**Kick-off: turning waffle iron for café counters**

Cafés and hotel breakfast bars want small, thick Belgian waffles from a short counter. We will build an electric countertop waffle iron that bakes four round waffles at once and is turned over by hand, so that batter fills both faces. Plan for 8,000 a year at a factory cost of 95 euros or less.

**Use**
- Waffles 70 ±1 mm across and 25 ±1 mm thick, to fit the boxes our customers already buy.
- Half a turn and back, level at both ends, with 1.5 N·m at most. It must not fall open upside down.
- A 5 N brush against the handle must not turn it, with the lid shut or raised.
- The lid lifts with 20 N at most, bare-handed, and stays up alone.
- Adjustable browning, with the plates reaching at least 180 °C. The cook must see that it is on and when it is ready.
- Overflow is caught in something that goes in the dishwasher.
- Baking surfaces wear. A café must be able to change them with hand tools and without disconnecting a wire.

**Place**
- At most 300 mm wide, and at most 600 mm high with the lid up, because shelves hang over these counters.
- At most 8 kg, since staff put it away each night.
- 230 V, plug type F. Two machines share one 10 A outlet, so 5 A each.
- Steam, batter, sugar and wet cloths, all day.

**Abuse**
- 50 N pressed down on the handle with the lid shut.
- 5 N·m twisted against either end of the turn.

**Rules**
- EN 60335-1, earthed, with a cut-out that works when the temperature control fails.
- Food-contact rules for everything that batter touches.

Processes and suppliers are open.

## Design

**What the brief comes down to**

Three cases set the sizes.
- Pressing down: 50 N at the handle's tip, 214.5 mm in front of the iron's centre.
- Twisting: 5 N·m against the end of the turn.
- The raised lid: a 5 N brush at its top, 343 mm above the turning axis, gives 5 × 0.343 = 1.7 N·m.

**1. Four cavities in a square**

A row of four at 74 mm pitch needs a plate about 313 mm long. Across the counter that breaks the 300 mm width. Front to back, it lengthens the lid by 117 mm and takes the open height to about 640 mm. Two by two fits a round plate 196 mm across. The machine is then 266 mm wide at its base and about 522 mm high with the lid up.

**2. An axle behind, an open rest in front**

An axle at the back alone would leave the front free. But 50 N at the tip, 368 mm from the middle of the bearing, is 18.4 N·m. Over a 23.5 mm bearing that is 780 N at each end. A second support at the front cuts this to 50 × 368 / 284 = 65 N in front and 15 N behind. It has to be open at the top, so that the lid can lift out of it.

The axis is 179 mm above the counter. The turning shells sweep a radius of about 103 mm and the tray's floor is at 57 mm, which leaves 19 mm.

**3. Keeping the iron shut while it turns**

Each half carries half of a round journal, and together they lie in a phenolic saddle. Upside down, the saddle carries the lid. Its sides flare by 25 degrees, so parted halves slide together under their weight instead of wedging. The twist passes through the hinge pins; a key between the halves limits their sideways shift to about 1 mm. The halves meet at the front and stay 0.4 mm apart at the hinge pins, so the front always closes first. Over the cavities this adds 0.3 mm at most to the waffle.

**4. Half a turn, no more**

A hardened index plate on the axle has a lug that meets two ribs in the rear cap, 180 degrees apart. Since the iron always turns back, five slack cores through the hollow axle do the work of a slip ring. That serves the cost aim.

A 6 mm ball drops into a 3.5 mm hole at each end. With an estimated 31 N of spring force, at 18.5 mm radius and a contact angle of 35.7 degrees, it holds 31 × tan 35.7° × 0.0185 = 0.41 N·m before friction. A 5 N brush at the handle's edge gives 5 × 0.0595 = 0.30 N·m.

**5. The raised lid must lock the turn**

With the lid up, 0.41 / 0.343 = 1.2 N would overcome that detent. So a heel on the lid hinge drops into a slot in the rear cap and limits the roll to about 2 degrees. The lid rests 10 degrees past upright on the bracket's ears and needs no spring.

**6. Plates that leave the heater behind**

A cast-in heater gives the best contact, but its wires go with the plate. Here the 6.5 mm heater stays on a stainless carrier. Three leaf clips press it into a grooved rib on the plate's back. Six screws free the plate.

The plates are aluminium A380. Cast iron with the same walls would weigh 2.7 times as much, in the part that the cook lifts and turns. Upper and lower plates are the same piece, as are the carriers, so each tool makes 16,000 a year. This also serves the cost aim.

Two 518 W heaters draw 1,036 / 230 = 4.5 A.

**7. Keeping heat out of the hand and the wiring**

A 1.5 mm pad of glass-filled PPS separates each carrier from its journal. The handle is mineral-filled phenolic on a 16 × 7 mm tang. With 50 N at the tip, the tang sees 50 × 58 / 98 = 30 MPa at its screw hole. A 240 °C one-shot fuse in series with each heater is clamped to the carrier's flange, where it follows the plate.

**8. Where spilt batter goes**

Fields 1.2 mm deep between the cavities take the first overflow. A skirt round the plate, open at the journal and the hinge, laps the joint of carrier and shell and sheds the rest toward a loose stainless tray. The lower shell has a weep hole.

The plates' tabs reach 119 mm in front of the iron's centre and 110 mm behind it. A rim just round the basin would end 21 and 8 mm short of them. So the tray's rim fills the room between the towers, from 121 mm in front to 139 mm behind, about 1 mm clear of each, and its edge turns up 5 mm.

**How each family is made**

| Pieces | Process | What it asks of the shape |
|---|---|---|
| Base, towers, caps | Aluminium die casting, satin finish | Walls of 2.5 to 3 mm, draft, cored bosses |
| Plates | Die casting, PTFE coating | Steep studs, cored behind; backs masked for heat and earth |
| Hinge and journal castings | Die casting, hinge fits machined | Hollowed blocks, a slide for the axle |
| Carriers, shells, tray | Drawn 304 sheet | Generous radii, holes pierced after drawing, the tray's edge turned up last |
| Handle, notch liner | Phenolic moulding | No threads in the plastic |
| Bearing block, neck pads, knob | Injection moulding | Thin, even walls |
| Index plate, covers, fascia, clips | Stamping | Webs wider than the sheet is thick |
| Feet, axle liner | Compression moulding | Even sections |
| Hinge pins | Cold heading | One head, a rolled groove |
| Detent spring | Coiling | Closed ends |
| Control board | Etching and soldering | Mains kept apart from low voltage |

Bought: heaters, fuses, temperature probe, switch, potentiometer, lamps, cord and gland, grommets, clinch nuts, weld studs, screws and other small hardware.

**Order of assembly**

1. Fit nuts, earth terminal, fuse, heater and clips to each carrier, and the probe to the lower one. Test with the back open.
2. Screw on neck pads, journals and hinge castings. Close each half with its shell, then its plate. Fit the handle to the lid.
3. Slide the bearing block on the axle, then spring, ball, index plate, circlip and axle liner.
4. Set the lower half in the rear tower and fit the cap. Pin the lid on, splice its cores and cover the splices.
5. Build the front tower with cap and liner. Screw both towers to the base from below.
6. Fit the controls, cord, board, earth, bottom cover, feet and tray.

**Check against the brief**

The model that follows is still without the changes called for below. Each of them holds up its release.

- Waffle size: to be tested. The shut cavities are 70 mm across and 25.1 to 25.3 mm deep in nominal sizes, but rising batter can lift the lid, and more than 0.7 mm of that makes the waffle too thick.
- Half turn, level at both ends: met, 180 degrees between stops.
- Turning effort: to be tested. The greased detent should need about 0.6 N·m.
- Not falling open upside down: met, the saddle carries the lid. Mid-turn the halves can part slightly, which is to be tested with rising batter.
- 5 N brush: with the lid raised, met by the heel. With it shut, to be tested; the sum gives 0.41 against 0.30 N·m.
- Lid effort: to be tested, estimated at 6 N. Stays up: missed in part, because at 100 degrees it stands alone but a light nudge drops it.
- Bare-handed grip: to be tested. The tang should run near 130 °C.
- Browning and 180 °C: to be tested; the top setting is 205 °C. A red lamp shows power and a green one readiness.
- Overflow caught: missed in part. The tray's rim reaches 2 mm past the front tabs and 29 mm past the rear ones. But the journal's collar and the bracket's hub end 1.5 and 3 mm past the rim, so batter that creeps along them can run down the towers. A drip groove round each has to be worked out and tried. The tray itself can go in the dishwasher.
- Plate change: met, six screws and no wires.
- Width 266 mm and open height about 522 mm: met.
- Mass: to be tested, estimated at 6.5 kg.
- Current: met, 4.5 A against 5 A. Plug type F: met, moulded on the cord.
- Steam, batter, sugar and wet cloths: not shown. The switch, potentiometer, lamps and fascia edge have no seals yet. These must be added, then tried with spills and wet wiping.
- 50 N and 5 N·m: to be tested. The tang sees 30 MPa and the index plate's lug about 35 MPa.
- Cut-out: missed, because the fuses open too late to keep the coating from giving off fumes.
- EN 60335-1: missed, because the bare shells burn at a touch and the fuses open too late. Earth cores run to the base and both carriers; the resistance from the plug to all metal within reach has to be measured.
- Food contact: to be tested.
- Cost: not costed. Shared plates and carriers, one draw die for both shells, and the hand return serve it.

**Trade-offs I accept, and hazards I don't**

- The detent's feel depends on its grease.
- If the control sticks on, the shut plates may reach 300 to 330 °C before the fuses open, which ruins the coating. PTFE gives off harmful fumes at that heat, so each heater also needs a cut-out that is pressed on the plate from the carrier and keeps it below about 260 °C. Its setting has to be found with the control stuck on, and it may cost a hole in the carrier. The fuses' normal temperature, estimated at 180 to 195 °C, must be measured.
- The tray's basin is 184 mm wide under a 196 mm plate, so some drips land on its flat rim, where the turned-up edge holds them until the tray is washed.
- The lid's stop bears only 6 to 14 mm behind the pins, so casting scatter moves the open angle by a few degrees. Even at the full angle, where its weight lies 13 degrees past the pins, 6 × sin 13° = 1.3 N at the handle tips the hot lid shut, so it needs a catch that withstands the 5 N brush.
- The shells are bare metal at about 110 °C. That burns at a touch, so both need an outer guard across an air gap that sheds the skirt's drips into the tray instead of trapping them; its temperature has to be tested, and it takes some of the 19 mm above the tray and must stay clear of the rear cap, only 3.5 mm below the raised lid's shell.
- Until the iron is turned, only the lid's weight holds it shut. If baking trials show that batter lifts it too far, the front needs a latch before release.

design.py (build123d, millimetres) builds the pieces and their assembly, and ends with product, the parts list, where each made piece names the folder of its shop programs. Its other words: bodies: what moves as one, the first standing still; joins: how the copies of a body hold; joints: a tree, each at 0 in the pose drawn; after: joints that move first; holds_by: the pair that keeps a setting, or hand, or load; flexible: thin and springy; stops: copies that meet at the end of a range; followers: pushed along until they touch; springs: their two ends; cables: drawn only; order: each copy with the way it comes from, and how far; show: about six seconds of the product at work; yearly: how many are made in a year; spec: the ratings, loads, sizes and flows of such a product; turn: leaves its place by turning. Part 1 of 2:

FILE: design.py
from functools import cache
from math import asin, atan2, cos, degrees, hypot, radians, sin, tan

from build123d import *


# Stand
WALL, BASE_WALL = 2.5, 3  # cast walls
EDGE = 4
RIM_Z, SHOULDER_Z, DECK_Z, AXIS_Z = 6, 50, 68, 179
BASE_X, NOSE_X, NOSE_Y, BEND_Y, BACK_Y = 133, 92, -234, -128, 203
LEAN, BEVEL, LIP_Z, PANEL_SLOPE, PANEL_WALL = 8, 30, 19, 40, 4.5
WELL, WELL_Y, WELL_Z = (188, 186), 2, 56
FRONT = dict(foot=66, shoulder=(43, 199), top=(29, 210), blends=(18, 14), y=(-161, -122), draft=(3.5, 1))
REAR = dict(foot=100, shoulder=(79, 191), top=(65, 206), blends=(18, 6), y=(140, 195), draft=(1.5, 1))
SEAM_R, SEAM_Z, NOTCH_R = 100, 147, 17
SCREW_INSET, TOWER_BOSS = 6.5, 7.5  # each tower is screwed down by bosses in its foot
FRONT_SCREWS, REAR_SCREWS = ([(s * (tower["foot"] - SCREW_INSET), y) for y in ys for s in (-1, 1)] for tower, ys in ((FRONT, [-142]), (REAR, [153, 182])))
FRONT_CAP_SCREWS, REAR_CAP_SCREWS = [(-14, -142), (14, -142)], [(-56, 166), (56, 166)]
BRIDGE_Z, SHELF_Z = SEAM_Z - 3.5, AXIS_Z - 3  # where the caps' screw heads bear
FEET = [(x * s, y) for x, y in ((84, -190), (108, 182)) for s in (-1, 1)]
COVER_SCREWS = FEET + [(-112, -10), (112, -10)]
COVER_Z, COVER_T = 7, 0.8
VENT, VENTS = (30, 3), [(x, y) for x in range(-48, 49, 12) for y in (-48, 60)]  # the front row lies under the beeper
EARTH_AT, DUCT_AT, GLAND_AT = (78, 125, 54), (0, 176), (35, 30)
CORD_D, CORD_GAP, CLAMP_AT, CLAMP_T = 7.5, 6.3, (GLAND_AT[0], 163, 25), 3.5
CLAMP_SCREWS = [(CLAMP_AT[0] + x, CLAMP_AT[1]) for x in (-8, 8)]
TRAY, TRAY_RIM, TRAY_DEPTH, TRAY_T = (184, 182), (211, 260), 18, 1
TRAY_RIM_Y, TRAY_LIP = 7, 5  # the rim fills the room between the towers, under the plates' tabs, and turns up at its edge
LINER_Y, LINER_H, LINER_WALL, SADDLE_Y, SADDLE_FLARE = (-151, -125), 29, 1.8, -134.5, 25
LINER_SCREW, LINER_BOSS, LINER_SEAT = (0, -143.5), (9, 2), -NOTCH_R  # in front of the saddle, its head sunk

# Panel: x across, y up the slope
FASCIA_T, FASCIA_SCREWS = 0.8, [(x * s, y) for x, y in ((80, 17), (71, 64)) for s in (-1, 1)]
KNOB_AT, SWITCH_AT, LAMPS_AT = (-57.5, 36), (62, 41), [(42, 52), (42, 32)]
FASCIA = [(s * x, y, r) for s in (1, -1) for x, y, r in [(87, 8, 7), (88, 53, 8), (75, 71, 8)][::s]]
POT_LUG = 7.8  # keeps the potentiometer from turning
FASCIA_HOLES = [*((at, 2.9) for at in FASCIA_SCREWS), (KNOB_AT, 7.2), ((KNOB_AT[0] - POT_LUG, KNOB_AT[1]), 3), *((at, 8.1) for at in LAMPS_AT)]
KNOB_D, KNOB_H, KNOB_WALL, KNOB_HUB, KNOB_RIBS, KNOB_LIFT = 31, 18, 2, 9.5, 30, 1.5
SHAFT_TOP = KNOB_LIFT + KNOB_H - KNOB_WALL
TICK_R, TICK, TICK_DEPTH, TICKS = 20, (3, 0.8), 0.2, range(-60, 241, 30)
BOARD, BOARD_HOLES, BOARD_Y, BOARD_Z = (110, 70), [(x, y) for x in (-50, 50) for y in (-30, 30)], -20, 45.5
PLUGS = dict(mains=(-46, 14), heaters=(-46, -8), sensor=(47, 19), dial=(47, 8), ready=(47, -6), power=(47, -16))  # pin 1 of each

# One half of the clamshell: baking face at z = 0, hinge toward +y
PLATE_R, PLATE_H, PLATE_WEB, FIELD_R, FIELD_DEPTH = 98, 7, 3.5, 86.5, 1.2
CUP_D, CUP_DEPTH, CUP_PITCH, CUP_DRAFT = 70, 12.5, 74, 18
STUD, STUD_PITCH, STUD_H, STUD_DRAFT = 15.5, 19, 10.5, 21
RIM_SCREWS = [(91 * cos(radians(a)), 91 * sin(radians(a))) for a in (29, 151, 209, 331)]
NOSE_TAB, NOSE_TAB_Y, TAIL_TAB, TAIL_TAB_Y = 25, -106.5, 54, 110
NOSE_SCREW, TAIL_SCREW = (0, -112), (0, 104.5)
NECK_SCREWS, HINGE_SCREWS = [(-6.5, -102.5), (6.5, -102.5)], [(-16, 103), (16, 103)]
CARRIER_T, CARRIER_R, PAN_Z, PAN_R = 1, 95.8, -26, 36.5
SEAT_Z, UNDER_PAN = -PLATE_H - CARRIER_T, PAN_Z - CARRIER_T
SKIRT_R, SKIRT_Z = CARRIER_R + 0.3, SEAT_Z - 1.5  # the plate's edge laps the carrier and the shell's rim
SHELL_R, SHELL_T, SHELL_Z, SHELL_EDGE = 95.5, 0.8, -43, 8
SHELL_TOP = SEAT_Z - 0.05  # its four screws draw the trimmed rim against the carrier
STANDOFFS, WEEP_D = [(x, y) for x in (-58, 58) for y in (-28, 28)], 3
PORT_D, PORT_Z, PORT_ANGLE, SLEEVE_D = 10, (-27, -30), 36, 8  # the lid's cores pass under the corner of its pan
HEATER_D, HEATER_BEND, HEATER_Z, LANE = 6.5, STUD_PITCH / 2, -18.75, 18  # the tube runs between the studs' cores
HEATER_X, HEATER_LEG = CUP_PITCH / 2 + HEATER_BEND, CUP_PITCH / 2 - HEATER_BEND
DIVE_Y, DIVE, COLD_END, HEATER_PIN = 16, 25, 30, 8  # its straight, unheated ends slope down through the pan
CLIP_T, CLIP_W, CLIP_HOOK, CLIP_BEND, CLIP_BITE = 0.6, 14, 8, 3, 0.05
CLIP_KNEE, CLIP_REACH, CLIP_FOOT, CLIP_H = 15.5, 20, 23.5, HEATER_Z - PAN_Z  # from the tube's axis; it lies 4 clear of the pan
CLIP_SIDE = [(-5, CLIP_HOOK / 2), (2, CLIP_HOOK / 2), (CLIP_KNEE - 2, CLIP_W / 2), (CLIP_FOOT, CLIP_W / 2)]
CLIP_RAMP = degrees(atan2(CLIP_H - CLIP_T / 2, CLIP_KNEE) - asin((HEATER_D / 2 - CLIP_BITE + CLIP_T / 2) / hypot(CLIP_H - CLIP_T / 2, CLIP_KNEE)))
CLIP_ANGLES, CLIP_FREE = (0, 180, 270), 3.5  # the plate bends each clip back 1 mm: 24 N press the tube into its channel
CLIP_SCREWS = [((HEATER_X + CLIP_REACH) * cos(radians(a)), (HEATER_X + CLIP_REACH) * sin(radians(a))) for a in CLIP_ANGLES]
PAN_EARTH = (-10, 55)  # behind the heater's loop
FUSE_D, FUSE_SCREW = 6, (89, 0)  # the sleeved fuse is clamped in the bend of the carrier's flange, where it follows the plate
FUSE_X = CUP_PITCH / 2 + PAN_R + CARRIER_T + FUSE_D / 2
FUSE_CLIP_T, FUSE_CLIP_W, FUSE_CLIP_WRAP = 1, 7, 125
CARRIER_HOLES = [*((at, 4.2) for at in (*RIM_SCREWS, *CLIP_SCREWS, FUSE_SCREW)), *((at, 4.5) for at in (NOSE_SCREW, TAIL_SCREW, *HINGE_SCREWS, PAN_EARTH)),
                 *((at, 3.4) for at in NECK_SCREWS + STANDOFFS), ((0, 0), 8.4)]
HEATER_SLOTS, HEATER_SLOT = [(s * HEATER_LEG, -4) for s in (-1, 1)], (9, 27, 4)
PAD, PAD_T = [(s * 12, y, r) for s in (1, -1) for y, r in [(-97, 1), (-118.5, 11)][::s]], 1.5  # heat break under each journal
PAD_HOLES, NECK_Z = [(NOSE_SCREW, 4.5), *((at, 3.4) for at in NECK_SCREWS)], SEAT_Z - PAD_T

# Hinge, axle and journal
PIN_Y, PIN_D, OPEN = 123, 6, 100
LID_PIN_Z, HINGE_GAP = 8, 0.4  # the plates stay this far apart at the hinge, so that the lid always shuts at the front
PIN_Z = LID_PIN_Z + HINGE_GAP
EAR_R, EAR_X, CHEEK_X = 9, (23, 29.5), (30.3, 37.3)
EAR_GAP = 0.8  # the lid hinge swings clear of the ears' round and lands only well behind the pins
PIN_R, PIN_HEAD, PIN_L, PIN_GROOVE = PIN_D / 2 - 0.04, (12, 4), 18, (5, 0.75, CHEEK_X[1] - EAR_X[0] + 0.2)  # groove for DIN 6799-5
BRACKET_Y, BRACKET_Z, BRACKET_SCREWS = 139.5, -35, [(-18, 127), (18, 127)]
BRACKET_COVER = [(s * x, y, 2) for s in (1, -1) for x, y in [(10, 96.5), (29, 93), (29, BRACKET_Y)][::s]]
CONDUIT_AT, BRACKET_WALL = (-29.6, 114, -24), 4
SPLICES = dict(neutral=(-6, 118, -28), earth=(0, 118, -24), live=(6, 118, -26))  # the lid's cores branch off behind the bracket's cover
HEEL, HEEL_Y, HEEL_PLAY, HEEL_SLOT = (14, 7, -32), 102, 0.6, (151.5, 199.7)  # the open lid's heel stands in the rear cap and locks the turn
HUB_R, HUB_Y, AXLE_D, AXLE_BORE, AXLE_FLATS = 16, (119, 142), 28, 20, 24  # axle
BLOCK_D, BLOCK_W, BLOCK_END, BLOCK_SCREWS = 35, 66, 165.5, [(-26, 155), (26, 155)]
INDEX_Y, INDEX_T, INDEX_R, LUG = BLOCK_END + 0.4, 2.5, 23.5, (32, 8)
AXLE_GROOVE, AXLE_END = (26.6, 1.6), 172  # groove for DIN 471-28
GUARD_L, GUARD_WALL, GUARD_GRIP = 38.5, 2, 0.4  # liner that keeps the twisting harness off both edges of the axle's bore
FLATS_Y, GROOVE_Y = INDEX_Y - 0.3, INDEX_Y + INDEX_T - 0.1
DETENT_R, DETENT_HOLE, BALL_D, POCKET_L = 18.5, 3.5, 6, 15  # ball, pocket and track are greased; the detent holds about 0.6 N m
BALL_Y = INDEX_Y - (BALL_D**2 - DETENT_HOLE**2) ** 0.5 / 2
SPRING_D, SPRING_WIRE, SPRING_Y = 5.8, 0.9, BLOCK_END - POCKET_L
SPRING_L = BALL_Y - (BALL_D**2 - (SPRING_D - 2 * SPRING_WIRE) ** 2) ** 0.5 / 2 - SPRING_Y  # the ball sits in the end coil
FOOT_W, WAIST_R, COLLAR_R, WAIST_Y, COLLAR_Y = 55, 9.75, 14.5, (-137.5, -122.5), -147.5
KEY_Y, SHUT = (COLLAR_Y + WAIST_Y[0]) / 2, OPEN + round(degrees(HINGE_GAP / (PIN_Y - COLLAR_Y)), 2)
TANG, TANG_SCREW_Y, TANG_SEAT = (16, 17.5, 7), -156.5, -10
LOOP_W, LOOP_H, LOOP_R, LOOP_T, LOOP_DEPTH, LOOP_Y = 119, 55, 21.5, 13.5, 30, -159.5

PANEL = Pos(0, NOSE_Y + 0.5, LIP_Z) * Rot(PANEL_SLOPE, 0, 0)
IRON = Pos(0, 0, AXIS_Z)
LID = IRON * Pos(0, PIN_Y, PIN_Z) * Rot(-OPEN, 0, 0) * Pos(0, -PIN_Y, -LID_PIN_Z) * Rot(0, 180, 0)
FLIP, TO_BACK = Rot(0, 180, 0), Rot(-90, 0, 0)
CONDUIT = Pos(*CONDUIT_AT) * Rot(0, -90, 0)
HEATER_END = Pos(HEATER_LEG, DIVE_Y, HEATER_Z - HEATER_BEND) * Rot(DIVE, 0, 0) * Pos(0, 0, HEATER_BEND) * Rot(90, 0, 0)  # z runs along the cold end
BACK_SLOPE = 5
GLAND = Pos(GLAND_AT[0], BACK_Y - (GLAND_AT[1] - RIM_Z) * tan(radians(BACK_SLOPE)), GLAND_AT[1]) * Rot(BACK_SLOPE - 90, 0, 0)
UP, DOWN = (0, 0, 1), (0, 0, -1)


def spot(frame, *point):
    return tuple((frame * Pos(*point)).position)


def way(frame, *direction):
    return tuple(Vector(spot(frame, *direction)) - frame.position)


# Holes, as the drill jig takes them
PITCH = {2.5: 0.45, 3: 0.5, 4: 0.7, 5: 0.8}


def tapped(at, along, size, depth):
    return dict(at=at, along=along, d=size - PITCH[size], depth=depth + 3.5 * PITCH[size], tap=size, tap_depth=depth)


def pin_holes(x, z):
    return [dict(at=(s * x, PIN_Y, z), along=(-s, 0, 0), d=PIN_D - 0.2, depth=11, ream=PIN_D) for s in (-1, 1)]


BASE_HOLES = [*(tapped((*p, COVER_Z + COVER_T), UP, 4, 10) for p in COVER_SCREWS),
              *(tapped((x, y + BOARD_Y, BOARD_Z), UP, 3, 5.5) for x, y in BOARD_HOLES),
              *(tapped(spot(PANEL, *p), way(PANEL, *DOWN), 2.5, 6) for p in FASCIA_SCREWS),
              *(tapped((*p, CLAMP_AT[2]), UP, 3, 8) for p in CLAMP_SCREWS),
              tapped(EARTH_AT, UP, 4, 7.5), dict(at=spot(GLAND, 0, 0), along=way(GLAND, *DOWN), d=16.5, depth=5)]
FRONT_CAP_HOLES = [*(tapped((*p, SEAM_Z + 0.5), UP, 4, 9.5) for p in FRONT_CAP_SCREWS), tapped((*LINER_SCREW, AXIS_Z - NOTCH_R - LINER_BOSS[1]), DOWN, 3, 7.5)]
REAR_CAP_HOLES = [tapped((*p, AXIS_Z), UP, 4, 10.5) for p in REAR_CAP_SCREWS]
FRONT_TOWER_HOLES = [tapped((*p, DECK_Z), UP, 4, 8.5) for p in FRONT_SCREWS]
REAR_TOWER_HOLES = [*(tapped((*p, DECK_Z), UP, 4, 8.5) for p in REAR_SCREWS), *(tapped((*p, AXIS_Z), DOWN, 4, 11) for p in BLOCK_SCREWS)]
TAIL_HOLES = [tapped((*p, SEAT_Z), DOWN, 4, 10.5) for p in (TAIL_SCREW, *HINGE_SCREWS)]
BRACKET_HOLES = [*TAIL_HOLES, *pin_holes(EAR_X[1], PIN_Z), *(tapped((*p, BRACKET_Z), UP, 3, 8) for p in BRACKET_SCREWS),
                 dict(at=CONDUIT_AT, along=(1, 0, 0), d=PORT_D, depth=BRACKET_WALL + 1)]
LID_HINGE_HOLES = TAIL_HOLES + pin_holes(CHEEK_X[1], -LID_PIN_Z)
JOURNAL_HOLES = [tapped((*NOSE_SCREW, NECK_Z), DOWN, 4, 8), *(tapped((*p, NECK_Z), DOWN, 3, 8) for p in NECK_SCREWS)]
NECK_HOLES = JOURNAL_HOLES + [tapped((0, TANG_SCREW_Y, 0), DOWN, 4, TANG[2] + 1.5)]
PLATE_HOLES = [*(dict(at=(*p, 0), along=DOWN, d=3.4, depth=9, countersink=6.8) for p in RIM_SCREWS),
               *(dict(at=(*p, 0), along=DOWN, d=4.5, depth=9, countersink=9.1) for p in (NOSE_SCREW, TAIL_SCREW))]


def bores(holes):
    """The room that drill, tap, reamer and countersink take."""
    rooms = []
    for hole in holes:
        r, depth = hole.get("ream", hole["d"]) / 2, hole["depth"]
        mouth = [(r, -0.5)]
        if "tap" in hole:
            mouth = [(hole["tap"] / 2, -0.5), (hole["tap"] / 2, hole["tap_depth"]), (r, hole["tap_depth"])]
        if "countersink" in hole:
            mouth = [(hole["countersink"] / 2 + 0.5, -0.5), (r, hole["countersink"] / 2 - r)]
        rooms.append(Plane(hole["at"], z_dir=hole["along"]) * turned(*mouth, (r, depth), (0, depth + 0.6 * r), (0, -0.5)))
    return rooms


# Basic forms
def turned(*profile):
    with BuildPart() as form:
        with BuildSketch(Plane.XZ):
            Polygon(*profile, align=None)
        revolve(axis=Axis.Z)
    return form.part


def peg(d, z0, z1, draft, at=(0, 0)):
    """A round form, d across at z0, that narrows toward z1; a negative draft widens it."""
    return Pos(*at) * turned((0, z0), (d / 2, z0), (d / 2 - abs(z1 - z0) * tan(radians(draft)), z1), (0, z1))


def block(w, d, z0, z1, draft, r=0, at=(0, 0)):
    """A rectangular form with corners r, w x d at z0, that narrows toward z1."""
    with BuildPart() as form:
        with BuildSketch():
            RectangleRounded(w, d, r) if r else Rectangle(w, d)
        extrude(amount=abs(z1 - z0), taper=draft)
    return Pos(*at, z0) * (form.part if z1 > z0 else FLIP * form.part)


def barrel(r, y0, y1, z=0):
    return Pos(0, 0, z) * Rot(-90, 0, 0) * peg(2 * r, y0, y1, 0)


def trough(r, y0, y1, height, draft):
    """A U along y, round below z = 0, whose sides open upward."""
    x, z = r * cos(radians(draft)), -r * sin(radians(draft))
    top = x + (height - z) * tan(radians(draft))
    with BuildPart() as form:
        with BuildSketch(Plane.XZ.offset(-y0)):
            with BuildLine():
                ThreePointArc((-x, z), (0, -r), (x, z))
                Polyline((x, z), (top, height), (-top, height), (-x, z))
            make_face()
        extrude(amount=y1 - y0, dir=(0, 1, 0))
    return form.part


def shelled(sharp, wall=WALL, edges=lambda form: form.edges()):
    """A faceted form with blended edges, and the room one wall inside it."""
    room = sharp.solid().offset_3d(None, -wall, kind=Kind.INTERSECTION)
    return sharp.fillet(EDGE, edges(sharp)), room.fillet(EDGE - wall, edges(room))


def pan_form(w, d, r, top, depth, slope, bend, t, grow):
    """All that lies above a drawn pan: its inner face (grow = 0) or its outer one (grow = t)."""
    out = grow * tan(radians(45 - slope / 2))
    with BuildPart() as form:
        add(block(w + 100, d + 100, top - grow, top + 20, 0))
        add(block(w + 2 * out, d + 2 * out, top - grow, top - depth - grow, slope, r + out))
        fillet(form.edges().group_by(Axis.Z)[0], bend + grow)
        fillet(form.faces().filter_by(Plane.XY).sort_by(Axis.Z)[1].inner_wires()[0].edges(), bend + t - grow)
    return form.part


# Stand
@cache
def base_forms():
    """The outside of the base and its room, both run on below the rim."""
    flare = (BASE_X - NOSE_X) / (BEND_Y - NOSE_Y)
    below = -LEAN * 10 / (SHOULDER_Z - RIM_Z)
    with BuildPart() as sharp:
        for z, inset in ((RIM_Z - 10, below), (SHOULDER_Z, LEAN), (DECK_Z, BEVEL)):
            with BuildSketch(Plane.XY.offset(z)):
                side = [(NOSE_X - 50 * flare, NOSE_Y - 50), (BASE_X, BEND_Y), (BASE_X, BACK_Y + 50)]
                Polygon(*side, *((-x, y) for x, y in side[::-1]), align=None)
                offset(amount=-inset, kind=Kind.INTERSECTION)
        loft(ruled=True)
        for face in (PANEL, GLAND, PANEL * Rot(87 - PANEL_SLOPE, 0, 0)):
            split(bisect_by=Plane(face), keep=Keep.BOTTOM)
    outside, room = shelled(sharp.part, BASE_WALL)
    with BuildPart() as body:
        add(outside)
        add(block(*WELL, DECK_Z, WELL_Z, 12, 18, (0, WELL_Y)), mode=Mode.SUBTRACT)
        fillet(body.faces().filter_by(Plane.XY).sort_by(Axis.Z)[1].edges(), 2)
    with BuildPart() as hollow:
        add(room)
        split(bisect_by=Plane(PANEL).offset(-PANEL_WALL), keep=Keep.BOTTOM)
        add(block(WELL[0] + 2 * BASE_WALL, WELL[1] + 2 * BASE_WALL, DECK_Z, WELL_Z - BASE_WALL, 12, 18 + BASE_WALL, (0, WELL_Y)), mode=Mode.SUBTRACT)
        fillet(hollow.edges(Select.NEW), 2)
        add([*(peg(8, COVER_Z + COVER_T, DECK_Z, -1, at) for at in COVER_SCREWS),  # bosses
             *(peg(6.5, BOARD_Z, WELL_Z, -2, (x, y + BOARD_Y)) for x, y in BOARD_HOLES),
             *(peg(6.5, CLAMP_AT[2], DECK_Z, -1, at) for at in CLAMP_SCREWS), peg(8, EARTH_AT[2], DECK_Z, -2, EARTH_AT[:2])], mode=Mode.SUBTRACT)
        add(block(16, 3, CLAMP_AT[2] + CORD_GAP, DECK_Z, -1, 0, CLAMP_AT[:2]), mode=Mode.SUBTRACT)  # rib that the cord is clamped on
    return body.part, hollow.part

def make_base(holes=BASE_HOLES):
    outside, room = base_forms()
    with BuildPart() as base:
        add(outside)
        split(bisect_by=Plane.XY.offset(RIM_Z))
        for tower in (FRONT, REAR):  # plinths that locate the towers
            w, d, at = 2 * (tower["foot"] - SCREW_INSET) - TOWER_BOSS - 1, tower["y"][1] - tower["y"][0] - 2 * WALL - 0.8, (0, sum(tower["y"]) / 2)
            add(block(w, d, DECK_Z, DECK_Z + 3, 10, 3, at) - block(w - 6, d - 6, DECK_Z + 3, DECK_Z, 10, 2, at))
            fillet(base.edges(Select.LAST).filter_by_position(Axis.Z, DECK_Z - 0.1, DECK_Z + 0.1), 0.6)
        add(room, mode=Mode.SUBTRACT)
        for d, places in ((4.5, FRONT_SCREWS + REAR_SCREWS), (PORT_D, [DUCT_AT, *REAR_CAP_SCREWS])):  # a long driver reaches the rear cap's screws
            add([peg(d, DECK_Z, DECK_Z - BASE_WALL, -3, at) for at in places], mode=Mode.SUBTRACT)
        add([block(148, 35, RIM_Z, DECK_Z, 1.5, 7, (0, spot(PANEL, 0, 40)[1])), *bores(holes)], mode=Mode.SUBTRACT)  # window behind the fascia
    return base.part


def cover_outline():
    inset = BASE_WALL + 1
    side = [(NOSE_X - inset + 0.8, NOSE_Y + inset), (BASE_X - inset, BEND_Y + 1), (BASE_X - inset, BACK_Y - inset)]
    return [(x, y, 4) for x, y in side] + [(-x, y, 4) for x, y in side[::-1]]


def blank(outline):
    """A flat outline from corners (x, y, radius)."""
    with BuildSketch() as flat:
        Polygon(*(corner[:2] for corner in outline), align=None)
        for x, y, r in outline:
            fillet(flat.vertices().sort_by_distance((x, y, 0))[0], r)
    return flat.sketch


def make_bottom_cover():
    with BuildPart() as cover:
        with BuildSketch():
            add(blank(cover_outline()))
            with Locations(COVER_SCREWS):
                Circle(4.5 / 2, mode=Mode.SUBTRACT)
            with Locations(VENTS):
                SlotOverall(*VENT, rotation=90, mode=Mode.SUBTRACT)
        extrude(amount=COVER_T)
    return cover.part


def make_foot():
    with BuildPart() as foot:
        add(peg(19, COVER_Z, 0, 12))
        fillet(foot.edges().sort_by(Axis.Z)[0], 1)
        add(peg(9.6, 0, 4, 4), mode=Mode.SUBTRACT)
        add(peg(4.3, 0, COVER_Z, 0), mode=Mode.SUBTRACT)
    return foot.part

def tower_faces(tower, z):
    """y of a tower's front and back at height z."""
    return [y + s * (z - DECK_Z) * tan(radians(a)) for y, a, s in zip(tower["y"], tower["draft"], (1, -1))]


def tower_forms(tower):
    """The outside of a tower with its cap, and the room in them, both run on below the foot."""
    x, z = tower["shoulder"]
    side = [(tower["foot"] + 10 * (tower["foot"] - x) / (z - DECK_Z), DECK_Z - 10), (x, z), tower["top"]]
    low, high = tower_faces(tower, DECK_Z - 10), tower_faces(tower, tower["top"][1])
    with BuildPart() as sharp:
        with BuildSketch(Plane.XZ):
            Polygon(*side, *((-x, z) for x, z in side[::-1]), align=None)
            for (_, z), r in zip(side[1:], tower["blends"]):
                fillet([v for v in vertices() if abs(v.Y - z) < 0.01], r)
        extrude(amount=200, both=True)
        with BuildSketch(Plane.YZ):
            Polygon(*((y, DECK_Z - 10) for y in low), *((y, tower["top"][1]) for y in high[::-1]), align=None)
        extrude(amount=200, both=True, mode=Mode.INTERSECT)
    return shelled(sharp.part, edges=lambda form: form.faces().filter_by(lambda face: abs(face.normal_at().Y) > 0.9).edges())


def tower_bosses(screws):
    """They stand on the base and run out in the tower's sloping sides."""
    return [Pos(x, y) * Rot(0, 0, 180 * (x < 0)) * block(2 * TOWER_BOSS, TOWER_BOSS, DECK_Z - 1, DECK_Z + 60, -1, 3, (TOWER_BOSS / 2, 0)) for x, y in screws]


def seam():
    """All that lies above the curved joint of the front tower and its cap."""
    return barrel(SEAM_R, -250, 0, SEAM_Z + SEAM_R)


def make_front_tower(holes=FRONT_TOWER_HOLES):
    outside, room = tower_forms(FRONT)
    with BuildPart() as hollow:
        add(room)
        add(tower_bosses(FRONT_SCREWS), mode=Mode.SUBTRACT)
        with Locations(FRONT_CAP_SCREWS):  # bridges on which the cap's bosses stand
            add(block(11, 60, SEAM_Z + 3, BRIDGE_Z, 3), mode=Mode.SUBTRACT)
    with BuildPart() as tower:
        add(outside)
        add([hollow.part, seam()], mode=Mode.SUBTRACT)
        split(bisect_by=Plane.XY.offset(DECK_Z))
        add([peg(4.8, BRIDGE_Z, SEAM_Z + 3, 2, at) for at in FRONT_CAP_SCREWS] + bores(holes), mode=Mode.SUBTRACT)
    return tower.part


def notch(r):
    return IRON * trough(r, -170, -110, 40, 2)


def liner_boss(play=0):
    return peg(LINER_BOSS[0] + play, -NOTCH_R - LINER_BOSS[1], 1.5 - NOTCH_R, -5, LINER_SCREW)


def liner_hole():
    return [peg(6, LINER_SEAT, LINER_SEAT + 3, -2, LINER_SCREW), peg(3.4, LINER_SEAT - LINER_BOSS[1], LINER_SEAT, -2, LINER_SCREW)]


def make_front_cap(holes=FRONT_CAP_HOLES):
    outside, room = tower_forms(FRONT)
    front, back = tower_faces(FRONT, SEAM_Z)
    with BuildPart() as hollow:
        add(room)
        add(notch(NOTCH_R + WALL), mode=Mode.SUBTRACT)
        with Locations(LINER_SCREW):
            add([block(3.6, 60, AXIS_Z - NOTCH_R, SEAM_Z - 1, 2), peg(6.5, SEAM_Z + 1.5, AXIS_Z, -3), peg(13, AXIS_Z - NOTCH_R - 4.5, AXIS_Z, -3)], mode=Mode.SUBTRACT)
        with Locations(FRONT_CAP_SCREWS):
            add(peg(7.5, SEAM_Z, AXIS_Z, -1.5), mode=Mode.SUBTRACT)
    with BuildPart() as cap:
        add(outside)
        add(notch(NOTCH_R), mode=Mode.SUBTRACT)
        fillet(cap.edges(Select.NEW), 1.2)
        add(hollow.part, mode=Mode.SUBTRACT)
        add(seam(), mode=Mode.INTERSECT)
        add(IRON * liner_boss(0.3), mode=Mode.SUBTRACT)
        add(block(2.2, back - front - 2 * WALL - 0.4, SEAM_Z + 0.5, SEAM_Z - 4, 4, 0, (0, (front + back) / 2)))  # tongue into the tower
        add(bores(holes), mode=Mode.SUBTRACT)
    return cap.part


def make_notch_liner():
    y0, y1 = LINER_Y
    with BuildPart() as liner:
        add(trough(NOTCH_R, y0, y1, LINER_H, 2))
        add(block(60, y1 - y0, -NOTCH_R, 40, 1, 0, (0, (y0 + y1) / 2)), mode=Mode.INTERSECT)
        with BuildPart(mode=Mode.SUBTRACT):
            add(trough(NOTCH_R - LINER_WALL, y0 - 1, y1 + 1, 40, 2))
            add(block(60, 20, -NOTCH_R, 17, 1.5, 0, (0, SADDLE_Y + 10)), mode=Mode.SUBTRACT)  # saddle for the journal's waist
            add(trough(WAIST_R + 0.3, y0 - 1, y1 + 1, 40, SADDLE_FLARE) & trough(NOTCH_R - LINER_WALL, y0 - 1, y1 + 1, 40, 2))  # flared, so that parted halves don't wedge
        add(liner_boss() - trough(NOTCH_R - 1, y0, y1, 40, 2))
        add(liner_hole(), mode=Mode.SUBTRACT)
    return liner.part


def block_seat():
    return barrel(BLOCK_D / 2 + 0.15, 130, 150, AXIS_Z)


def rear_room():
    """The room under the rear tower's deck."""
    with BuildPart() as room:
        add(tower_forms(REAR)[1])
        split(bisect_by=Plane.XY.offset(SHELF_Z), keep=Keep.BOTTOM)
        add(tower_bosses(REAR_SCREWS), mode=Mode.SUBTRACT)
        for s in (-1, 1):  # ribs that take the open lid's leverage from the bearing block
            add([block(3, 70, SHELF_Z, SHELF_Z - 12, 2, 0, (s * 37, 168)), block(3, 16, SHELF_Z, SHELF_Z - 6, 2, 0, (s * BLOCK_SCREWS[1][0], 144))], mode=Mode.SUBTRACT)
    return room.part


def make_rear_tower(holes=REAR_TOWER_HOLES):
    with BuildPart() as tower:
        add(tower_forms(REAR)[0])
        split(bisect_by=Plane.XY.offset(DECK_Z))
        split(bisect_by=Plane.XY.offset(AXIS_Z), keep=Keep.BOTTOM)
        add([rear_room(), block_seat()], mode=Mode.SUBTRACT)
        with Locations(BLOCK_SCREWS):  # deck for the bearing block
            add(peg(8, AXIS_Z - 9, AXIS_Z - 1, -3))
        add([block(38, 20, AXIS_Z, SHELF_Z, 5, 2, (0, 157)), block(68, 25, AXIS_Z, SHELF_Z, 5, 2, (0, 176))], mode=Mode.SUBTRACT)
        with Locations(REAR_CAP_SCREWS):
            add(peg(4.5, SHELF_Z, AXIS_Z, -3), mode=Mode.SUBTRACT)
        add(bores(holes), mode=Mode.SUBTRACT)
    return tower.part


def heel_slot(wall=0):
    y, z = HEEL_SLOT
    return block(HEEL[0] + 2 * (HEEL_PLAY + wall), 40 + 2 * wall, z - wall, REAR["top"][1] + 1, -2, 1 + wall, (0, y - 20))


def make_rear_cap(holes=REAR_CAP_HOLES):
    outside, room = tower_forms(REAR)
    with BuildPart() as hollow:
        add(room)
        add([block(4.6, 34, AXIS_Z + 27, AXIS_Z + LUG[1] / 2, 2, 1.5, (s * (LUG[0] - 3.5), 178)) for s in (-1, 1)], mode=Mode.SUBTRACT)  # stops for the index plate
        add(heel_slot(WALL), mode=Mode.SUBTRACT)
    with BuildPart() as cap:
        add(outside)
        add([hollow.part, block_seat(), heel_slot()], mode=Mode.SUBTRACT)
        split(bisect_by=Plane.XY.offset(AXIS_Z))
        add([peg(7.5, AXIS_Z, REAR["top"][1] - 1, -1, at) for at in REAR_CAP_SCREWS])  # they stand on the tower's deck
        add(bores(holes), mode=Mode.SUBTRACT)
    return cap.part


def spring_pocket():
    return Pos(0, 0, -DETENT_R) * TO_BACK * peg(BALL_D + 0.4, BLOCK_END, BLOCK_END - POCKET_L, 0.55)


def make_bearing_block():
    with BuildPart() as bearing:
        add(barrel(BLOCK_D / 2, HUB_Y[1], BLOCK_END))
        add(block(BLOCK_W, 13, 0, 4, 2, 5, (0, BLOCK_SCREWS[0][1])))
        add(Pos(0, 0, -DETENT_R) * trough(5.6, BLOCK_END - POCKET_L - 2.5, BLOCK_END, 6, 2))
        add(barrel(AXLE_D / 2 + 0.1, HUB_Y[1], BLOCK_END), mode=Mode.SUBTRACT)
        add(spring_pocket(), mode=Mode.SUBTRACT)
        with Locations(BLOCK_SCREWS):
            add(peg(4.5, 4, 0, 2), mode=Mode.SUBTRACT)
    return bearing.part


def make_index_plate():
    with BuildPart() as plate:
        with BuildSketch():
            Circle(INDEX_R)
            with Locations((LUG[0] / 2, 0)):
                RectangleRounded(*LUG, 1)
            fillet([v for v in vertices() if INDEX_R - 1 < v.X < INDEX_R], 1)
            with BuildSketch(mode=Mode.SUBTRACT):
                Circle(AXLE_D / 2 + 0.1)
                Rectangle(AXLE_D + 2, AXLE_FLATS + 0.15, mode=Mode.INTERSECT)
            with PolarLocations(DETENT_R, 2, 90):
                Circle(DETENT_HOLE / 2, mode=Mode.SUBTRACT)
        extrude(amount=INDEX_T)
    return plate.part


def make_detent_spring():
    r = SPRING_D / 2
    return turned((r - SPRING_WIRE, 0), (r, 0), (r, SPRING_L), (r - SPRING_WIRE, SPRING_L))


def tray_form(grow):
    """All that lies above the tray's inner face (grow = 0) or its outer one, within the turned-up edge."""
    inset = TRAY_T - grow
    with BuildPart() as form:
        add(pan_form(*TRAY, 17, TRAY_DEPTH + TRAY_T, TRAY_DEPTH, 20, 4, TRAY_T, grow))
        add(block(TRAY_RIM[0] - 2 * inset, TRAY_RIM[1] - 2 * inset, -1, TRAY_DEPTH + TRAY_T + TRAY_LIP + inset, 0, 24 - inset, (0, TRAY_RIM_Y)), mode=Mode.INTERSECT)
        fillet(form.faces().filter_by(Plane.XY).sort_by(Axis.Z)[1].outer_wire().edges(), 1.5 + grow)
    return form.part


def make_drip_tray():
    with BuildPart() as tray:
        add(tray_form(TRAY_T))
        add(tray_form(0), mode=Mode.SUBTRACT)
    return tray.part


# Panel
def switch_hole():
    """For a 12 mm bush, with a tongue for its keyway."""
    with BuildSketch() as hole:
        Circle(12.2 / 2)
        with Locations((0, -6.3)):
            Rectangle(1.5, 2, mode=Mode.SUBTRACT)
    return Pos(*SWITCH_AT) * hole.sketch


def make_fascia():
    with BuildPart() as fascia:
        with BuildSketch():
            add(blank(FASCIA))
            add(switch_hole(), mode=Mode.SUBTRACT)
            for at, d in FASCIA_HOLES:
                with Locations(at):
                    Circle(d / 2, mode=Mode.SUBTRACT)
        extrude(amount=FASCIA_T)
        with Locations([Pos(*KNOB_AT, FASCIA_T) * Rot(0, 0, a) * Pos(TICK_R, 0) for a in TICKS]):
            Box(*TICK, 2 * TICK_DEPTH, mode=Mode.SUBTRACT)
    return fascia.part


def flatted(d, z0, z1):
    """A 6 mm potentiometer shaft's section, 4.5 over the flat."""
    with BuildPart() as shaft:
        add(peg(d, z0, z1, 0))
        split(bisect_by=Plane.XZ.offset(d / 2 - 1.5), keep=Keep.BOTTOM)
    return shaft.part


def make_knob():
    with BuildPart() as knob:
        add(peg(KNOB_D, 0, KNOB_H, 4))
        fillet(knob.edges().sort_by(Axis.Z)[-1], 0.8)
        with PolarLocations(KNOB_D / 2 + 0.1, KNOB_RIBS):  # grip flutes
            add(Rot(0, -4, 0) * peg(1.6, 2, KNOB_H + 1, 0), mode=Mode.SUBTRACT)
        add(peg(KNOB_D - 5, 0, KNOB_H - KNOB_WALL, 4), mode=Mode.SUBTRACT)
        add(peg(8.4, KNOB_HUB, KNOB_H - 1, -1))  # hub
        fillet(knob.edges().filter_by_position(Axis.Z, KNOB_H - KNOB_WALL, KNOB_H - KNOB_WALL + 0.1), 0.6)
        add(flatted(5.96, KNOB_HUB, KNOB_H - KNOB_WALL), mode=Mode.SUBTRACT)
        add(block(10, 1.2, KNOB_HUB, KNOB_H - KNOB_WALL - 1, 1.5), mode=Mode.SUBTRACT)  # slit; a spring ring closes the hub on the shaft
        add(block(1, 9, KNOB_H, KNOB_H - 0.4, 10, 0, (0, 8)), mode=Mode.SUBTRACT)  # pointer
    return knob.part


def make_control_board():
    with BuildPart() as board:
        with BuildSketch():
            Rectangle(*BOARD)
            with Locations(BOARD_HOLES):
                Circle(3.2 / 2, mode=Mode.SUBTRACT)
        extrude(amount=1.6)
    return board.part


# Clamshell
@cache
def waffle():
    """The room of one cavity round its nine studs, and the cores behind the studs."""
    floor, back = -CUP_DEPTH, -CUP_DEPTH - WALL
    with BuildPart() as studs:
        with GridLocations(STUD_PITCH, STUD_PITCH, 3, 3):
            add(block(STUD, STUD, floor, floor + STUD_H, STUD_DRAFT))
        add(peg(CUP_D - 12, floor, 0, STUD_DRAFT), mode=Mode.INTERSECT)
        fillet(studs.edges().filter_by(lambda edge: edge.center().Z > floor + 1), 0.7)
    with BuildPart() as room:
        add(peg(CUP_D, 0, floor, CUP_DRAFT))
        add(studs.part, mode=Mode.SUBTRACT)
        fillet(room.edges().group_by(Axis.Z)[0], 0.7)
    with BuildPart() as cores:
        with Locations((0, 0), *PolarLocations(STUD_PITCH, 4)):
            add(peg(8.4, back, back + 10, 12))
        with PolarLocations(24.6, 4, 45):
            add(peg(5.5, back, back + 6, 15))
    return room.part, cores.part


def heater_run():
    """The flat part of the heater's right half, from its end's bend to the middle of the front."""
    c, z = CUP_PITCH / 2, HEATER_Z
    with BuildLine() as run:
        Line((HEATER_LEG, DIVE_Y, z), (HEATER_LEG, c, z))
        TangentArc((HEATER_LEG, c, z), (HEATER_X, c, z), tangent=(0, 1, 0))
        FilletPolyline((HEATER_X, c, z), (HEATER_X, -HEATER_X, z), (0, -HEATER_X, z), radius=HEATER_BEND)
    return run.wire()


def heater_channel():
    """The grooved rib behind the cavities that takes the heater's heat; lanes stay free for the clips."""
    with BuildPart() as channel:
        with BuildSketch(Plane(heater_run() @ 0, x_dir=(1, 0, 0), z_dir=(0, -1, 0))):
            Polygon((-4.9, 4), (-4.65, -1.2), (4.65, -1.2), (4.9, 4), align=None)
            with BuildSketch(mode=Mode.SUBTRACT):  # its mouth leads the tube in
                with BuildLine():
                    crown = CenterArc((0, -0.05), HEATER_D / 2 + 0.05, 8, 164)
                    Polyline(crown @ 0, (3.6, -1.9), (-3.6, -1.9), crown @ 1)
                make_face()
        sweep(path=heater_run())
        add([block(*size, HEATER_Z - 2, HEATER_Z + 5, 5) for size in ((200, LANE), (LANE, 200))], mode=Mode.SUBTRACT)
        add(block(12, 4, HEATER_Z - 2, HEATER_Z + 5, 5, 0, (HEATER_LEG, DIVE_Y)), mode=Mode.SUBTRACT)
        mirror(about=Plane.YZ)
    return channel.part


def plate_outline(r=PLATE_R, inset=0):
    with BuildSketch() as outline:
        Circle(r)
        with Locations((0, NOSE_TAB_Y + 10)):
            SlotOverall(20 + NOSE_TAB - 2 * inset, NOSE_TAB - 2 * inset, rotation=90)
        with Locations((0, -90)):
            Rectangle(42 - 2 * inset, 21 - 2 * inset)
        with Locations((0, TAIL_TAB_Y - 15)):
            RectangleRounded(TAIL_TAB - 2 * inset, 30 - 2 * inset, 4 - inset)
    return outline.sketch


def skirt():
    """The plate's drip edge; it stops at the journal and the hinge."""
    with BuildPart() as edge:
        add(peg(2 * PLATE_R, -PLATE_H, SKIRT_Z, 2))
        add(peg(2 * SKIRT_R, -PLATE_H, SKIRT_Z, -4), mode=Mode.SUBTRACT)
        add([block(w + 1.5, 40, -PLATE_H, SKIRT_Z, -4, 0, (0, y)) for w, y in ((FOOT_W, -PLATE_R), (2 * CHEEK_X[1], PLATE_R))], mode=Mode.SUBTRACT)
    return edge.part


def make_plate(holes=PLATE_HOLES):
    cups, back = GridLocations(CUP_PITCH, CUP_PITCH, 2, 2).locations, -CUP_DEPTH - WALL
    with BuildPart() as fields:  # shallow overflow between the cavities
        with BuildSketch():
            Circle(FIELD_R)
            with Locations(cups):
                Circle(CUP_D / 2 + 3, mode=Mode.SUBTRACT)
            fillet(vertices(), 1.5)
        extrude(amount=FIELD_DEPTH, taper=20)
    with BuildPart() as plate:
        with BuildSketch(Plane.XY.offset(-PLATE_H)):
            add(plate_outline())
        extrude(amount=PLATE_H, taper=2)
        with BuildSketch(Plane.XY.offset(-PLATE_H)):  # hollow back, left bare for heat and earth
            add(plate_outline(CARRIER_R - WALL, WALL))
            for y, w in ((1, TAIL_TAB), (-1, 42)):  # solid pads lead the tabs' bending into the cavities
                with Locations((0, 95 * y)):
                    Rectangle(w, 62, mode=Mode.SUBTRACT)
        extrude(amount=PLATE_H - PLATE_WEB, taper=5, mode=Mode.SUBTRACT)
        with Locations(RIM_SCREWS):
            add(peg(8.6, -PLATE_H, -1, -5))
        with Locations(cups):
            add(peg(CUP_D + 3.4, -3, back, CUP_DRAFT))
        fillet(plate.edges().filter_by_position(Axis.Z, -PLATE_WEB - 0.01, -PLATE_WEB + 0.01), 0.6)
        add(FLIP * fields.part, mode=Mode.SUBTRACT)
        heads = [*((at, 9.4) for at in HINGE_SCREWS), *((at, 7) for at in NECK_SCREWS)]  # room for screw heads, which then can't back out
        add([peg(d, -PLATE_H, -PLATE_WEB, 5, at) for at, d in heads], mode=Mode.SUBTRACT)
        add([heater_channel(), skirt()])
        add([at * form for at in cups for form in waffle()] + bores(holes), mode=Mode.SUBTRACT)
    return plate.part


def carrier_form(grow):
    return pan_form(CUP_PITCH + 2 * PAN_R, CUP_PITCH + 2 * PAN_R, PAN_R, -PLATE_H, -PLATE_H - PAN_Z, 0, 3, CARRIER_T, grow)

def make_carrier():
    with BuildPart() as carrier:
        with BuildSketch():
            add(plate_outline(CARRIER_R, 0.5))
            for at, d in CARRIER_HOLES:
                with Locations(at):
                    Circle(d / 2, mode=Mode.SUBTRACT)
            with Locations(HEATER_SLOTS):
                RectangleRounded(*HEATER_SLOT, mode=Mode.SUBTRACT)
        extrude(amount=PAN_Z - 5)
        add(carrier_form(CARRIER_T), mode=Mode.INTERSECT)
        add(carrier_form(0), mode=Mode.SUBTRACT)
    return carrier.part


def port(angle, z):
    """On the shell's outer face, z outward; the angle runs from the hinge toward -x."""
    return Rot(0, 0, angle) * Pos(0, SHELL_R, z) * Rot(-90, 0, 0)


LOWER_PORT, LID_PORT = port(0, PORT_Z[0]), port(-PORT_ANGLE, PORT_Z[1])
LOWER_SHELL_HOLES, LID_SHELL_HOLES = [(LOWER_PORT, PORT_D), (Pos(0, 0, SHELL_Z - SHELL_T) * FLIP, WEEP_D)], [(LID_PORT, PORT_D)]


def shell_form(inset, top=SHELL_TOP):
    with BuildPart() as form:
        add(peg(2 * (SHELL_R - inset), top, SHELL_Z - SHELL_T + inset, 0))
        fillet(form.edges().sort_by(Axis.Z)[0], SHELL_EDGE - inset)
    return form.part


def shell(holes):
    with BuildPart() as cup:
        add(shell_form(0))
        add(shell_form(SHELL_T), mode=Mode.SUBTRACT)
        for at, d in holes:
            with Locations(at):
                Cylinder(d / 2, 6, mode=Mode.SUBTRACT)
    return cup.part


def make_lower_shell():
    return shell(LOWER_SHELL_HOLES)


def make_lid_shell():
    return shell(LID_SHELL_HOLES)

def make_clip():
    """A leaf spring whose hook holds a tube that lies along y."""
    r, a = HEATER_D / 2 - CLIP_BITE, radians(CLIP_RAMP)
    with BuildPart() as clip:
        with BuildSketch(Plane.XZ):
            with BuildLine():
                sides = []
                for z, bend, hook in ((CLIP_T, CLIP_BEND, r), (0, CLIP_BEND + CLIP_T, r + CLIP_T)):
                    knee, reach = (CLIP_KNEE + (z - CLIP_T / 2) * tan(a / 2), z), hook * Vector(sin(a), cos(a))
                    arm = FilletPolyline((CLIP_FOOT, z), knee, Vector(0, CLIP_H) - reach, radius=bend)
                    sides.append((arm @ 0, ThreePointArc(Vector(0, CLIP_H) - reach, (-hook, CLIP_H), Vector(0, CLIP_H) + reach) @ 1))
                for ends in zip(*sides):
                    Line(*ends)
            make_face()
        extrude(amount=CLIP_W / 2, both=True)
        with BuildSketch():
            Polygon(*CLIP_SIDE, *((x, -y) for x, y in CLIP_SIDE[::-1]), align=None)
        extrude(amount=2 * CLIP_H, dir=UP, mode=Mode.INTERSECT)
        with Locations((CLIP_REACH, 0)):
            Hole(3.4 / 2)
    return clip.part


def make_neck_pad():
    with BuildPart() as pad:
        with BuildSketch():
            add(blank(PAD))
            for at, d in PAD_HOLES:
                with Locations(at):
                    Circle(d / 2, mode=Mode.SUBTRACT)
        extrude(amount=PAD_T, dir=UP)
    return pad.part


def shoulder():
    """The straight end of the carrier's tab butts on it, which squares the hinge to the half."""
    return block(44, 2.5, SEAT_Z, SEAT_Z + 0.8, 2, 0, (0, TAIL_TAB_Y - 0.4 + 2.5 / 2))


def shell_room():
    """What the castings leave free for the shell."""
    return peg(2 * SHELL_R + 1.2, SEAT_Z, -40, -1.5)


def bracket_room():
    """The wire passage from the axle to the shell."""
    with BuildPart() as room:
        add(block(2 * EAR_X[1] - 7, 60, BRACKET_Z, SEAT_Z - 3, 2, 3, (0, BRACKET_Y - 33.5)))
        add(block(22, 11, SEAT_Z - 3, -4, 4, 2, (0, 129)))
    return room.part


def axle_core():
    return TO_BACK * peg(AXLE_BORE, AXLE_END, HUB_Y[0] + 4, 1)


def make_hinge_bracket(holes=BRACKET_HOLES):
    x0, x1 = EAR_X
    with BuildPart() as ear:  # its flat top stops the lid
        add(block(x1 - x0, 24, SEAT_Z, PIN_Z + EAR_R, 1, 0, ((x0 + x1) / 2, PIN_Y - EAR_R + 11.9)))
        fillet(ear.edges().group_by(Axis.Z)[-1].sort_by(Axis.Y)[0], EAR_R)
    with BuildPart() as hub:
        add(FLIP * trough(HUB_R, HUB_Y[0] - 2, BRACKET_Y, -SEAT_Z, 2))
        split(bisect_by=Plane((0, HUB_Y[0], SEAT_Z), z_dir=(0, 1, -tan(radians(3)))))
    with BuildPart() as bracket:
        add(block(2 * x1 + 1, 70, SEAT_Z, BRACKET_Z, 1.5, 0, (0, BRACKET_Y - 25)))
        split(bisect_by=Plane.XZ.offset(-BRACKET_Y))
        add([shell_room(), bracket_room()], mode=Mode.SUBTRACT)
        add([shoulder(), ear.part, ear.part.mirror(Plane.YZ), hub.part, barrel(HUB_R, BRACKET_Y, HUB_Y[1]), barrel(AXLE_D / 2, HUB_Y[1], AXLE_END)])
        add([axle_core(), bracket_room()], mode=Mode.SUBTRACT)
        with Locations(TAIL_SCREW, *HINGE_SCREWS):
            add(peg(8, SEAT_Z - 9, SEAT_Z - 1, -3))
        with Locations(BRACKET_SCREWS):
            add(peg(6, BRACKET_Z, SEAT_Z - 1, -2))
        with Locations([(0, FLATS_Y + 5, s * (AXLE_FLATS / 2 + 2)) for s in (-1, 1)]):  # flats for the index plate
            Box(AXLE_D, 10, 4, mode=Mode.SUBTRACT)
        r, y0, y1 = AXLE_GROOVE[0] / 2, GROOVE_Y, GROOVE_Y + AXLE_GROOVE[1]
        add(Rot(-90, 0, 0) * turned((r, y0), (AXLE_D, y0), (AXLE_D, y1), (r, y1)), mode=Mode.SUBTRACT)
        add(bores(holes), mode=Mode.SUBTRACT)
    return bracket.part


def guard_room():
    return peg(AXLE_BORE - 2 * GUARD_WALL, GUARD_WALL, -GUARD_L, 1)


def make_axle_liner():
    with BuildPart() as liner:
        add(peg(AXLE_BORE + GUARD_GRIP, 0, -GUARD_L, 1))
        add(peg(AXLE_FLATS, 0, GUARD_WALL, 5))
        add(peg(AXLE_BORE, 1 - GUARD_L, -GUARD_L, 25))  # its bead springs out in the wire passage
        add(guard_room(), mode=Mode.SUBTRACT)
        fillet(liner.faces().sort_by(Axis.Z)[-1].inner_wires()[0].edges(), 1.8)
    return liner.part


def make_bracket_cover():
    with BuildPart() as cover:
        with BuildSketch():
            add(blank(BRACKET_COVER))
            with Locations(BRACKET_SCREWS):
                Circle(3.4 / 2, mode=Mode.SUBTRACT)
        extrude(amount=COVER_T)
    return cover.part


def hinge_pocket():
    return block(2 * CHEEK_X[0] - 1, 40, SEAT_Z, -21, 3, 2, (0, 88))


def make_lid_hinge(holes=LID_HINGE_HOLES):
    x0, x1 = CHEEK_X
    stop = Plane((0, PIN_Y - EAR_R / sin(radians(OPEN)), -LID_PIN_Z), z_dir=(0, -sin(radians(OPEN)), -cos(radians(OPEN))))
    with BuildPart() as cheek:
        with BuildSketch(Plane.YZ):
            Polygon((85, SEAT_Z), (85, -24), (111, -24), (PIN_Y + 4, -LID_PIN_Z - 6.9), (PIN_Y, SEAT_Z), align=None)
            with Locations((PIN_Y, -LID_PIN_Z)):
                Circle(EAR_R - 1)
        extrude(amount=x1)
        with BuildPart(mode=Mode.INTERSECT):
            add([block(x1 - x0, 80, SEAT_Z, z, 1.5, 0, ((x0 + x1) / 2, 110)) for z in (1, -24)])
    with BuildPart() as hinge:
        add(block(2 * x0 + 2, 50, SEAT_Z, -24, 0, 0, (0, 110)))
        split(bisect_by=stop)  # lands on the bracket's ears
        split(bisect_by=Plane((0, PIN_Y - EAR_R - EAR_GAP, -LID_PIN_Z), z_dir=(0, -1, tan(radians(2)))))  # relief
        add(hinge_pocket(), mode=Mode.SUBTRACT)
        with Locations(TAIL_SCREW, *HINGE_SCREWS):
            add(peg(8, SEAT_Z, -22, -2.5))
        add([block(7.6, 7, -22, SEAT_Z, 2.5, 0, (x, 107.5)) for x, _ in (TAIL_SCREW, *HINGE_SCREWS)])
        add([block(4.4, 15, -22, SEAT_Z, 2.5, 0, (x, 102.5)) for x in (-24.5, 24.5)])  # ribs on which the plate's tab bears
        add([cheek.part, cheek.part.mirror(Plane.YZ), shoulder(), block(*HEEL[:2], -24, HEEL[2], 2, 1, (0, HEEL_Y))])
        add([shell_room(), *bores(holes)], mode=Mode.SUBTRACT)
    return hinge.part


def make_hinge_pin():
    (d, h), (groove, width, at), r = PIN_HEAD, PIN_GROOVE, PIN_R
    with BuildPart() as pin:
        with BuildSketch(Plane.XZ):
            with BuildLine():
                Polyline((0, h), (0, -PIN_L), (r - 0.5, -PIN_L), (r, 0.5 - PIN_L), (r, -at - width), (groove / 2, -at - width), (groove / 2, -at), (r, -at), (r, 0), (d / 2, 0), (d / 2, 0.8))
                TangentArc((0, h), (d / 2, 0.8), tangent=(1, 0))
            make_face()
        revolve(axis=Axis.Z)
    return pin.part


def half_round(r, y0, y1):
    """The half below z = 0 of a round length, with draft on its ends."""
    return barrel(r, y0, y1).intersect(block(40, y1 - y0, 0, -r - 1, 2, 0, (0, (y0 + y1) / 2)))


def foot_core():
    """The hollow of a journal's foot, open toward the shell."""
    with BuildPart() as core:
        add(block(50, 15, 0, 21.5, 3, 3))
        add(block(21, 8, 0, 21.5, -3, 1, (0, 9)), mode=Mode.SUBTRACT)  # pad for the neck screws
    return Pos(0, -85, -19.5) * Rot(90, 0, 0) * core.part


def tab_room():
    """What a journal leaves free for the plate and its front tab."""
    return [peg(NOSE_TAB + 0.8, NECK_Z, 1, -3, (0, NOSE_TAB_Y)), block(130, 60, 1, NECK_Z, 3, 0, (0, NOSE_TAB_Y + 23))]


def journal(end):
    """What the lower journal and the lid neck share: foot, collars and waist."""
    with BuildPart() as body:
        add(block(FOOT_W, 30, NECK_Z, -30, 2, 4, (0, -94.5)))
        add(half_round(COLLAR_R, WAIST_Y[1], -107))
        add(half_round(WAIST_R, WAIST_Y[0] - 1, WAIST_Y[1] + 1))
        add(half_round(COLLAR_R, end, WAIST_Y[0]))
        add(tab_room(), mode=Mode.SUBTRACT)
        add(peg(9.6, NECK_Z, -24, 2, NOSE_SCREW))
        add([shell_room(), foot_core()], mode=Mode.SUBTRACT)
    return body.part


def make_lower_journal(holes=JOURNAL_HOLES):
    with BuildPart() as lower:
        add(journal(COLLAR_Y + 0.8))  # the handle comes down past its end
        add(block(19, 5, 0, -7, 4, 1.5, (0, KEY_Y)), mode=Mode.SUBTRACT)  # takes the neck's key
        add(bores(holes), mode=Mode.SUBTRACT)
    return lower.part


def make_lid_neck(holes=NECK_HOLES):
    w, length, t = TANG
    with BuildPart() as neck:
        add(journal(COLLAR_Y))
        add(block(17, 4, 0, 3, 12, 1.5, (0, KEY_Y)))  # key
        add(block(14, 5, -COLLAR_R, -3, 4, 1.5, (0, KEY_Y + 0.5)), mode=Mode.SUBTRACT)  # cored collar
        add(block(w, length + 2, 0, -t, 2, 1, (0, COLLAR_Y - length / 2 + 1)))
        add(bores(holes), mode=Mode.SUBTRACT)
    return neck.part


def loop_outline(inset):
    x, r = LOOP_W / 2 - LOOP_R, LOOP_R
    bow = r + (x**2 + (LOOP_H - 2 * r) ** 2) / (2 * (LOOP_H - 2 * r))  # touches both round ends
    with BuildSketch() as outline:
        with BuildLine():
            touch = Vector(x, -r) + Vector(x, LOOP_H - bow - r).normalized() * (r - inset)
            Line((-x, -inset), (x, -inset))
            TangentArc((x, -inset), touch, tangent=(1, 0))
            ThreePointArc(touch, (0, inset - LOOP_H), (-touch.X, touch.Y))
            TangentArc((-x, -inset), (-touch.X, touch.Y), tangent=(-1, 0))
        make_face()
    return outline.sketch


def handle_socket():
    w, length, t = TANG
    return Pos(0, COLLAR_Y, 0.15 - t / 2) * Rot(90, 0, 0) * block(w + 0.5, t + 0.5, 0, length + 0.5, 0.5)
